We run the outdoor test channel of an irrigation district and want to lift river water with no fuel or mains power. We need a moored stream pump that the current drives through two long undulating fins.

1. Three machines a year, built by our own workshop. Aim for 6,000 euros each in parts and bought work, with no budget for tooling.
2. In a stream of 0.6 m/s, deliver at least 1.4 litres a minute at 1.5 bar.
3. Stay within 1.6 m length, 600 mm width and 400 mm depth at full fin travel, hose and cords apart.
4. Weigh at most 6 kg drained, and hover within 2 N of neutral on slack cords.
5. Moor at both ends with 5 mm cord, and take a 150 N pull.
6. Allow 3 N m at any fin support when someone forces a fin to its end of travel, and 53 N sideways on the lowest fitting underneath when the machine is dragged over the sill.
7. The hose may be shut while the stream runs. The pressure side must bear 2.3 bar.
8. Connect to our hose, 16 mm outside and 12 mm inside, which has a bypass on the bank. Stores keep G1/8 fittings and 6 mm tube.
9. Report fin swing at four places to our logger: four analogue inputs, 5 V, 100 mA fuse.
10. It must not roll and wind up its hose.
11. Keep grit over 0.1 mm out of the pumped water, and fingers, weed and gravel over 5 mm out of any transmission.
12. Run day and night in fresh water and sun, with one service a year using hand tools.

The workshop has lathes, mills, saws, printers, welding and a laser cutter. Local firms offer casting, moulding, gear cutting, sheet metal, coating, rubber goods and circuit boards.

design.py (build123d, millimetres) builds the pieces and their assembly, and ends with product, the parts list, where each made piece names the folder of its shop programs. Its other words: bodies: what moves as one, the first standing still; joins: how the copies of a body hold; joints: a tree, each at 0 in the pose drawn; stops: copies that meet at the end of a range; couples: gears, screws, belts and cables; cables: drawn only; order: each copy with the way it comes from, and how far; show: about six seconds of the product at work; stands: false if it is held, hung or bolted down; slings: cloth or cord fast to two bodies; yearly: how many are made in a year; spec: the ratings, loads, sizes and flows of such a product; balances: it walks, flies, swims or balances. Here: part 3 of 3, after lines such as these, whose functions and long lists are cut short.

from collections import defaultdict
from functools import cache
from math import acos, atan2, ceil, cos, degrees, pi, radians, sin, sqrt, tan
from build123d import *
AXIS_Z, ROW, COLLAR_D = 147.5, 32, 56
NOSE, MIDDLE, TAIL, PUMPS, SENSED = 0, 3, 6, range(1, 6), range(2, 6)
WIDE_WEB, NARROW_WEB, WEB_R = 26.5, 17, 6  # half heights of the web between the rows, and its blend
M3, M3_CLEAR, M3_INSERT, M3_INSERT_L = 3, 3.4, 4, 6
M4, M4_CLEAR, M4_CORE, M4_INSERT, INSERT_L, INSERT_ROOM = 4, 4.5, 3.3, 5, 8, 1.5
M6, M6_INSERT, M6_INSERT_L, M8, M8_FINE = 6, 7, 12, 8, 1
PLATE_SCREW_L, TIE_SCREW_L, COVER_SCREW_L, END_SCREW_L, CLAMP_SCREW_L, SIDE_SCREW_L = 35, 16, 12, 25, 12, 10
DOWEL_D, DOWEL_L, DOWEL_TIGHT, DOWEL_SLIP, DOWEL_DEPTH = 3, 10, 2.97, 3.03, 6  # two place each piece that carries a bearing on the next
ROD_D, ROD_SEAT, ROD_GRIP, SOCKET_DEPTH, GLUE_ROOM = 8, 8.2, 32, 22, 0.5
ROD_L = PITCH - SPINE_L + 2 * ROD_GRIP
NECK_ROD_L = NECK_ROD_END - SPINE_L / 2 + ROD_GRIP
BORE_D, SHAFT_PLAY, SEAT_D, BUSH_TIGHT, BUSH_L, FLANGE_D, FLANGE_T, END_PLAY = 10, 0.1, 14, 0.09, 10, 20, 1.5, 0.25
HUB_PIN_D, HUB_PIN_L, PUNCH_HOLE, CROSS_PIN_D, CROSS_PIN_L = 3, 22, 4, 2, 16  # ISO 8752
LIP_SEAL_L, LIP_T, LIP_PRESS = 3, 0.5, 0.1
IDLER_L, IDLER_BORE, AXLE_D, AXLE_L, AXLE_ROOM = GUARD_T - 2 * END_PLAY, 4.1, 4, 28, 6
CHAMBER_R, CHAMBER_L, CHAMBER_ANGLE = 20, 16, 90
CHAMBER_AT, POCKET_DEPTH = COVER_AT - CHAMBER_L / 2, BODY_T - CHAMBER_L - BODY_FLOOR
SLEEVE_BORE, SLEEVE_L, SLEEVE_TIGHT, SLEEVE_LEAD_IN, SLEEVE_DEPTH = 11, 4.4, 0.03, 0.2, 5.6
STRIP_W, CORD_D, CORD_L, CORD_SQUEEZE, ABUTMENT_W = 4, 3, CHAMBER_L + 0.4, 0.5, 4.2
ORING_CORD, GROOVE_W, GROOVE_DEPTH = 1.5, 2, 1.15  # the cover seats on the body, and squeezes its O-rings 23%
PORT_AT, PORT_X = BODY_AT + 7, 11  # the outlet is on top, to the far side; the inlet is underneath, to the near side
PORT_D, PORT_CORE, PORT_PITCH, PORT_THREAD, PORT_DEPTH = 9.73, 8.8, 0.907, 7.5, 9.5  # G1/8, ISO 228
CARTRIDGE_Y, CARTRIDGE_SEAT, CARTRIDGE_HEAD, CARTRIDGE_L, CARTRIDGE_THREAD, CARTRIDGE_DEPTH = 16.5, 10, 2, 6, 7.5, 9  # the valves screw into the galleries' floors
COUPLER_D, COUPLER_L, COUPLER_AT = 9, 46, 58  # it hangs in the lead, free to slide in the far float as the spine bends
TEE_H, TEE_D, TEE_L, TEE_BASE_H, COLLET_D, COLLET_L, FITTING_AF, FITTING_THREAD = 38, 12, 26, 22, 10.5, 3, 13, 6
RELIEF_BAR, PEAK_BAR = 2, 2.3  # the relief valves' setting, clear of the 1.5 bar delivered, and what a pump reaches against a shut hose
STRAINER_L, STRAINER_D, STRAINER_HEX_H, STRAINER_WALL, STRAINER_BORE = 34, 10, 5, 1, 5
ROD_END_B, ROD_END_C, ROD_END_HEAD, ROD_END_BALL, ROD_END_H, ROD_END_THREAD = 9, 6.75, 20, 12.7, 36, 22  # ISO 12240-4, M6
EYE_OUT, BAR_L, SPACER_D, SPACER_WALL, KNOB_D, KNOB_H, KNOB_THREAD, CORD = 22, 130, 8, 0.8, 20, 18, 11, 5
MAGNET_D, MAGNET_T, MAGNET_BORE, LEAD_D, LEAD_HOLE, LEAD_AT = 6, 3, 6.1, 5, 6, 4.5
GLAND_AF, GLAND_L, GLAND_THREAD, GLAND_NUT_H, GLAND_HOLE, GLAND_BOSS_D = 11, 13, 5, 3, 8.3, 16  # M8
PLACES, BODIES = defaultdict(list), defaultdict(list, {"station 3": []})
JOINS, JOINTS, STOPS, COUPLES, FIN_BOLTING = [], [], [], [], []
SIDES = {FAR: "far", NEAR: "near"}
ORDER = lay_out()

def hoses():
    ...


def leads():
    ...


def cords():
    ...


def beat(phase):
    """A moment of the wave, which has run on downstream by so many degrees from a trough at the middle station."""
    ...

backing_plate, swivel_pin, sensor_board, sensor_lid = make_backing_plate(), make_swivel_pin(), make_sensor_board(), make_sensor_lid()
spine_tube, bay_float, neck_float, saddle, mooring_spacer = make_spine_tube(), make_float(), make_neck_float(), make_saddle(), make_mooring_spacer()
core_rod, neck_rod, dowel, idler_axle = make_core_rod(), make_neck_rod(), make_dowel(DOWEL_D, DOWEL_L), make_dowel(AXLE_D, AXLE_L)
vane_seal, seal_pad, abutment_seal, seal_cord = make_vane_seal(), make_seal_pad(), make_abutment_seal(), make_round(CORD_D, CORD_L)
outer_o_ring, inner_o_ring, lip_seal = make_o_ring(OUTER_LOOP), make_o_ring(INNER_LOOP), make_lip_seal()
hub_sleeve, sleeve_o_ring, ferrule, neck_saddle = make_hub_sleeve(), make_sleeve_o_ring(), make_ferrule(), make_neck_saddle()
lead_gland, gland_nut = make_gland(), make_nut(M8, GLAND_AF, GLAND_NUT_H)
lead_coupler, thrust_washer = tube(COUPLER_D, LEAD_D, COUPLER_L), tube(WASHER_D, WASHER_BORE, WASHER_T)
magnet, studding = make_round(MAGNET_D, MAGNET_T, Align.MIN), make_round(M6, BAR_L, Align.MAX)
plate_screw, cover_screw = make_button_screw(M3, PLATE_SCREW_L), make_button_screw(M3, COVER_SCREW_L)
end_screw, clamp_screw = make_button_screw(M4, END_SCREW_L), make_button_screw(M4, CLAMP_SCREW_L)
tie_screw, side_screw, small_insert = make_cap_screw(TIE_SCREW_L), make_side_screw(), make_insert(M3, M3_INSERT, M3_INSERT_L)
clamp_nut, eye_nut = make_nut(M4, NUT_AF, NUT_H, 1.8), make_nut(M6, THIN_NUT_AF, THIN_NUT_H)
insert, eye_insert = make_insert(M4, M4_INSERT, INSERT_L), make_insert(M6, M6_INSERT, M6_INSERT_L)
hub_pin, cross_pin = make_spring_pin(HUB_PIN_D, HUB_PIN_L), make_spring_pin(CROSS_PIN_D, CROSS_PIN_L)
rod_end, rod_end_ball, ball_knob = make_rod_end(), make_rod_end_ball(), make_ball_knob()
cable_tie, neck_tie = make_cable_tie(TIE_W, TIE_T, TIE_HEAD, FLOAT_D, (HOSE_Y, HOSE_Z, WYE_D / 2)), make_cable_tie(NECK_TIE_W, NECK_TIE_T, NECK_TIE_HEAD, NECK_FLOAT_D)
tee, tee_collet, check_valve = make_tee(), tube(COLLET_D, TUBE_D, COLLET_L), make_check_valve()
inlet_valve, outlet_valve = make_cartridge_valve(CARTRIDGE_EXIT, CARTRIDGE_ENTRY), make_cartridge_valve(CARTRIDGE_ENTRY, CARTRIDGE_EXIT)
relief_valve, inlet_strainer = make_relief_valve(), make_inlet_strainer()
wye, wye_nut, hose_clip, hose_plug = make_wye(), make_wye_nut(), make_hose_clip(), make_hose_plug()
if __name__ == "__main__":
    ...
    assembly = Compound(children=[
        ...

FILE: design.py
        *[place * sensor_board for place in PLACES["Sensor board"]],  # Sensor board
        *[place * sensor_lid for place in PLACES["Sensor lid"]],  # Sensor lid
        *[place * spine_tube for place in PLACES["Spine tube"]],  # Spine tube
        *[place * ferrule for place in PLACES["Ferrule"]],  # Ferrule
        *[place * bay_float for place in PLACES["Float"]],  # Float
        *[place * neck_float for place in PLACES["Neck float"]],  # Neck float
        *[place * saddle for place in PLACES["Saddle"]],  # Saddle
        *[place * neck_saddle for place in PLACES["Neck saddle"]],  # Neck saddle
        *[place * mooring_spacer for place in PLACES["Mooring spacer"]],  # Mooring spacer
        *[place * core_rod for place in PLACES["Core rod"]],  # Core rod
        *[place * neck_rod for place in PLACES["Neck rod"]],  # Neck rod
        *[place * seal_cord for place in PLACES["Seal cord"]],  # Seal cord
        *[place * outer_o_ring for place in PLACES["Outer O-ring"]],  # Outer O-ring
        *[place * inner_o_ring for place in PLACES["Inner O-ring"]],  # Inner O-ring
        *[place * sleeve_o_ring for place in PLACES["Sleeve O-ring"]],  # Sleeve O-ring
        *[place * lip_seal for place in PLACES["Lip seal"]],  # Lip seal
        *[place * magnet for place in PLACES["Magnet"]],  # Magnet
        *[place * lead_coupler for place in PLACES["Lead coupler"]],  # Lead coupler
        *[place * lead_gland for place in PLACES["Lead gland"]],  # Lead gland
        *[place * gland_nut for place in PLACES["Gland nut"]],  # Gland nut
        *[place * studding for place in PLACES["Studding"]],  # Studding
        *[place * plate_screw for place in PLACES["Plate screw"]],  # Plate screw
        *[place * end_screw for place in PLACES["End screw"]],  # End screw
        *[place * clamp_screw for place in PLACES["Clamp screw"]],  # Clamp screw
        *[place * tie_screw for place in PLACES["Tie screw"]],  # Tie screw
        *[place * cover_screw for place in PLACES["Cover screw"]],  # Cover screw
        *[place * side_screw for place in PLACES["Side screw"]],  # Side screw
        *[place * clamp_nut for place in PLACES["Clamp nut"]],  # Clamp nut
        *[place * eye_nut for place in PLACES["Eye nut"]],  # Eye nut
        *[place * insert for place in PLACES["Insert"]],  # Insert
        *[place * small_insert for place in PLACES["Small insert"]],  # Small insert
        *[place * eye_insert for place in PLACES["Eye insert"]],  # Eye insert
        *[place * hub_pin for place in PLACES["Hub pin"]],  # Hub pin
        *[place * cross_pin for place in PLACES["Cross pin"]],  # Cross pin
        *[place * dowel for place in PLACES["Dowel"]],  # Dowel
        *[place * idler_axle for place in PLACES["Idler axle"]],  # Idler axle
        *[place * thrust_washer for place in PLACES["Thrust washer"]],  # Thrust washer
        *[place * rod_end for place in PLACES["Rod end"]],  # Rod end
        *[place * rod_end_ball for place in PLACES["Rod end ball"]],  # Rod end ball
        *[place * ball_knob for place in PLACES["Ball knob"]],  # Ball knob
        *[place * cable_tie for place in PLACES["Cable tie"]],  # Cable tie
        *[place * neck_tie for place in PLACES["Neck tie"]],  # Neck tie
        *[place * tee for place in PLACES["Tee"]],  # Tee

        *[place * tee_collet for place in PLACES["Tee collet"]],  # Tee collet
        *[place * check_valve for place in PLACES["Check valve"]],  # Check valve
        *[place * relief_valve for place in PLACES["Relief valve"]],  # Relief valve
        *[place * inlet_valve for place in PLACES["Inlet valve"]],  # Inlet valve
        *[place * outlet_valve for place in PLACES["Outlet valve"]],  # Outlet valve
        *[place * inlet_strainer for place in PLACES["Inlet strainer"]],  # Inlet strainer
        *[place * wye for place in PLACES["Wye"]],  # Wye
        *[place * wye_nut for place in PLACES["Wye nut"]],  # Wye nut
        *[place * hose_clip for place in PLACES["Hose clip"]],  # Hose clip
        *[place * hose_plug for place in PLACES["Hose plug"]],  # Hose plug
    ])

WHITE, BLACK, STEEL = "#eef0e6 plastic", "#17191b plastic", "stainless steel"
TEE, WYE = "push-in swivel branch tee G1/8 with sealing ring, for 6 mm tube", "Y hose connector for 16 mm hose, with a 6 mm push-in branch"
INLET, OUTLET = [PORT_AT, -PORT_X, AXIS_Z - WIDE_WEB - STRAINER_L / 2], [PORT_AT + TEE_L / 2, PORT_X, AXIS_Z + WIDE_WEB + TEE_H]  # of the middle pump
ROOMS = [[CHAMBER_AT, ROW - CHAMBER_R / 4, AXIS_Z + way * CHAMBER_R * 0.8] for way in (1, -1)]
CARTRIDGE = "screw-in check valve M8 x 1 with sealing ring, silicone duckbill, 6 bar"
ROD_END = "rod end M6, male, right-hand, bore 6, stainless, 6 kN"


def made(folder, material, finish, **more):
    return {"folder": folder, "material": material, "finish": finish, **more}


def bought(name, material, finish, grams, **more):
    return {"bought": name, "material": material, "finish": finish, "grams": grams, **more}


def standard(name):
    return {"bought": name, "material": "stainless steel 316", "finish": STEEL}


def thread(male, d, pitch, start, end):
    return [{"male": male, "d": d, "pitch": pitch, "from": [0, 0, start], "to": [0, 0, end]}]


product = {
    "name": "Undulating-fin stream pump",
    "yearly": 3,
    "pieces": {
        "Far fin": made("far_fin", "rubber", "#19d83c rubber"),
        "Near fin": made("near_fin", "rubber", "#19d83c rubber"),
        "Link plate": made("link_plate", "ASA", WHITE),
        "Vertebra": made("vertebra", "ASA", WHITE),
        "Gear sector": made("gear_sector", "ASA", BLACK),
        "Gear guard": made("gear_guard", "ASA", BLACK),
        "Arm": made("arm", "ASA", BLACK),
        "Idler": made("idler", "acetal (POM)", BLACK),
        "Pump body": made("pump_body", "acetal (POM)", WHITE),
        "Vane": made("vane", "PET", BLACK),
        "Hub sleeve": made("hub_sleeve", "HDPE", WHITE),
        "Vane seal": made("vane_seal", "HDPE", WHITE),
        "Seal pad": made("seal_pad", "rubber EPDM", "black rubber"),
        "Abutment seal": made("abutment_seal", "HDPE", WHITE),
        "Pump cover": made("pump_cover", "aluminium 6061-T6", "grey anodised aluminium"),
        "Shaft": made("shaft", "aluminium 6061-T6", "grey anodised aluminium"),
        "End shaft": made("end_shaft", "aluminium 6061-T6", "grey anodised aluminium"),
        "Bush": made("bush", "acetal (POM)", WHITE),
        "Swivel bush": made("swivel_bush", "acetal (POM)", BLACK),
        "End vertebra": made("end_vertebra", "ASA", WHITE),
        "End housing": made("end_housing", "ASA", WHITE),
        "Clamp": made("clamp", "ASA", BLACK),
        "Left corner clamp": made("left_corner_clamp", "ASA", BLACK),
        "Right corner clamp": made("right_corner_clamp", "ASA", BLACK),
        "Backing plate": made("backing_plate", "aluminium 5052-H32", "anodised aluminium"),
        "Swivel pin": made("swivel_pin", "stainless steel 316", STEEL),
        "Sensor board": made("sensor_board", "FR4", "green plastic"),
        "Sensor lid": made("sensor_lid", "ABS", WHITE),
        "Spine tube": made("spine_tube", "aluminium 6061-T6", "black anodised aluminium"),
        "Ferrule": made("ferrule", "stainless steel 316", STEEL),
        "Float": made("float", "foam", "#1b1e20 foam"),
        "Neck float": made("neck_float", "foam", "#454b4a foam"),
        "Saddle": made("saddle", "foam", "#1b1e20 foam"),
        "Neck saddle": made("neck_saddle", "foam", "#1b1e20 foam"),
        "Mooring spacer": made("mooring_spacer", "aluminium 6061-T6", "aluminium"),
        "Core rod": bought(f"pultruded glass-fibre rod {ROD_D} x {ROD_L}", "glass-fibre composite", BLACK, 14.2),
        "Neck rod": bought(f"pultruded glass-fibre rod {ROD_D} x {NECK_ROD_L:g}", "glass-fibre composite", BLACK, 7.2),
        "Seal cord": bought(f"EPDM round cord {CORD_D} mm, 60 Shore A, cut to length", "rubber EPDM", "black rubber", 0.2),
        "Outer O-ring": bought("O-ring 76 x 1.5, EPDM, 70 Shore A", "rubber EPDM", "black rubber", 0.5),
        "Inner O-ring": bought("O-ring 22 x 1.5, EPDM, 70 Shore A", "rubber EPDM", "black rubber", 0.2),
        "Sleeve O-ring": bought(f"O-ring {SLEEVE_BORE} x {ORING_CORD}, EPDM, 50 Shore A", "rubber EPDM", "black rubber", 0.1),
        "Lip seal": bought(f"spring-energised PTFE rotary lip seal {BORE_D} x {SEAT_D} x {LIP_SEAL_L}", "PTFE", BLACK, 0.4, flexible=True),
        "Magnet": {"bought": f"MAGNET {MAGNET_D}x{MAGNET_T}"},  # magnetised across its diameter, and sealed in by its epoxy
        "Lead coupler": bought(f"in-line plug and socket, 6 poles, keyed, overmoulded, IP68, {COUPLER_D} x {COUPLER_L} mated", "TPE", "black rubber", 5),
        "Lead gland": bought("cable gland M8 x 1.25, cable 3 to 5 mm, nylon, IP68", "pa66", BLACK, 1.5, threads=thread(True, M8, 1.25, 0, -GLAND_THREAD)),
        "Gland nut": bought("lock nut M8 x 1.25 for a cable gland, nylon", "pa66", BLACK, 0.2, threads=thread(False, M8, 1.25, 0, GLAND_NUT_H)),
        "Studding": standard(f"ROD M6x{BAR_L}"),  # A4-80
        "Plate screw": standard(f"ISO7380 M3x{PLATE_SCREW_L}"),
        "End screw": standard(f"ISO7380 M4x{END_SCREW_L}"),
        "Clamp screw": standard(f"ISO7380 M4x{CLAMP_SCREW_L}"),
        "Tie screw": standard(f"ISO4762 M4x{TIE_SCREW_L}"),
        "Cover screw": standard(f"ISO7380 M3x{COVER_SCREW_L}"),
        "Side screw": standard(f"ISO10642 M4x{SIDE_SCREW_L}"),
        "Clamp nut": standard("ISO10511 M4"),
        "Eye nut": standard("ISO4035 M6"),
        "Insert": {"bought": f"INSERT M4x{INSERT_L}"},
        "Small insert": {"bought": f"INSERT M3x{M3_INSERT_L}"},
        "Eye insert": {"bought": f"INSERT M6x{M6_INSERT_L}"},
        "Hub pin": bought(f"slotted spring pin ISO 8752 {HUB_PIN_D} x {HUB_PIN_L}, stainless", "stainless spring steel 301", STEEL, 0.8, flexible=True),
        "Cross pin": bought(f"slotted spring pin ISO 8752 {CROSS_PIN_D} x {CROSS_PIN_L}, stainless", "stainless spring steel 301", STEEL, 0.15, flexible=True),
        "Dowel": standard(f"ISO2338 {DOWEL_D}x{DOWEL_L}"),
        "Idler axle": standard(f"ISO2338 {AXLE_D}x{AXLE_L}"),
        "Thrust washer": standard("ISO7089 M5"),
        "Rod end": bought(ROD_END, "stainless steel 316", STEEL, 13.6, threads=thread(True, M6, 1, -ROD_END_H, ROD_END_THREAD - ROD_END_H)),
        "Rod end ball": bought(ROD_END, "stainless steel 420", "chrome", 5.4),
        "Ball knob": bought("ball knob 20 mm, M6, black", "phenolic plastic", "polished black plastic", 5.3, threads=thread(False, M6, 1, 0, KNOB_THREAD)),
        "Cable tie": bought("cable tie 7.6 x 370, nylon, 540 N", "pa66", BLACK, 5.1, flexible=True),
        "Neck tie": bought("cable tie 4.8 x 300, nylon, 220 N", "pa66", BLACK, 2, flexible=True),
        "Tee": bought(TEE, "acetal (POM)", WHITE, 7, threads=thread(True, PORT_D, PORT_PITCH, 0, -FITTING_THREAD)),
        "Tee collet": bought(TEE, "acetal (POM)", "#e0801e plastic", 0.3),
        "Check valve": bought("in-line check valve, silicone duckbill, 6 mm push-in socket to 6 mm stem, 6 bar", "PP", BLACK, 6),
        "Relief valve": bought(f"pressure relief valve, opens over {RELIEF_BAR} bar, 6 mm stem", "PP", BLACK, 6),
        "Inlet valve": bought(CARTRIDGE + ", flow toward the head", "acetal (POM)", BLACK, 0.5, threads=thread(True, M8, M8_FINE, 0, -CARTRIDGE_L)),
        "Outlet valve": bought(CARTRIDGE + ", flow from the head", "acetal (POM)", WHITE, 0.5, threads=thread(True, M8, M8_FINE, 0, -CARTRIDGE_L)),
        "Inlet strainer": bought("suction strainer G1/8 with sealing ring, sintered stainless mesh, 80 micron", "stainless steel 316", "#2c3033 stainless steel", 11,
                                 threads=thread(True, PORT_D, PORT_PITCH, 0, -FITTING_THREAD)),
        "Wye": bought(WYE, "PP", WHITE, 17),
        "Wye nut": bought(WYE, "PP", BLACK, 3.5),
        "Hose clip": bought("worm-drive hose clip 16-25 x 8, stainless", "stainless steel 316", STEEL, 8),
        "Hose plug": bought("blanking plug for 16 mm hose connector", "PP", BLACK, 3),
    },
    "bodies": dict(BODIES),
    "joins": JOINS,
    "joints": JOINTS,
    "stops": STOPS,
    "couples": COUPLES,
    # Each fin is soft sheet that bends with all seven of its clamps, and lets each shift a little along the spine.
    "slings": [[f"{name.title()} fin-1", f"{name} clamp {a}", f"{name} clamp {b}"] for name in SIDES.values() for a, b in (*zip(range(TAIL), range(1, TAIL + 1)), (2, 4))],
    # One rail: 5 V, 40 mA, from the logger on the bank, down the six-core lead and on from board to board (J1 in, J2 out; 10 mA a board).
    # The other four cores bring back the MT6701 angles of stations 2 to 5. The stream is the only drive: there is no motor, brake or stop button.
    # The logger's 100 mA fuse and the hose's bypass are on the bank
    "cables": [*hoses(), *leads(), *cords()],
    "order": ORDER,
    "show": [beat(phase) for phase in range(45, 721, 45)],
    "stands": False,
    "balances": True,  # it hovers in the stream between its mooring cords
    "spec": {
        "grams": 4700,
        "volts": 5,
        "mates": [["Pump body-1", "G1/8"]],
        "loads": [{"in": "Pump body-3", "bar": PEAK_BAR}, {"joint": "far rock 3", "newton_metres": 3}, {"on": "Rod end-1", "newtons": 150, "way": [-1, 0, 0]},
                  {"on": "Inlet strainer-3", "newtons": 53, "way": [1, 0, 0], "at": [PORT_AT, -PORT_X, AXIS_Z - WIDE_WEB - STRAINER_L]}],
        "flows": [{"of": "water", "bar": 1.5, "in": start, "out": end, "bore": 3} for room in ROOMS for start, end in ((INLET, room), (room, OUTLET))],
    },
}
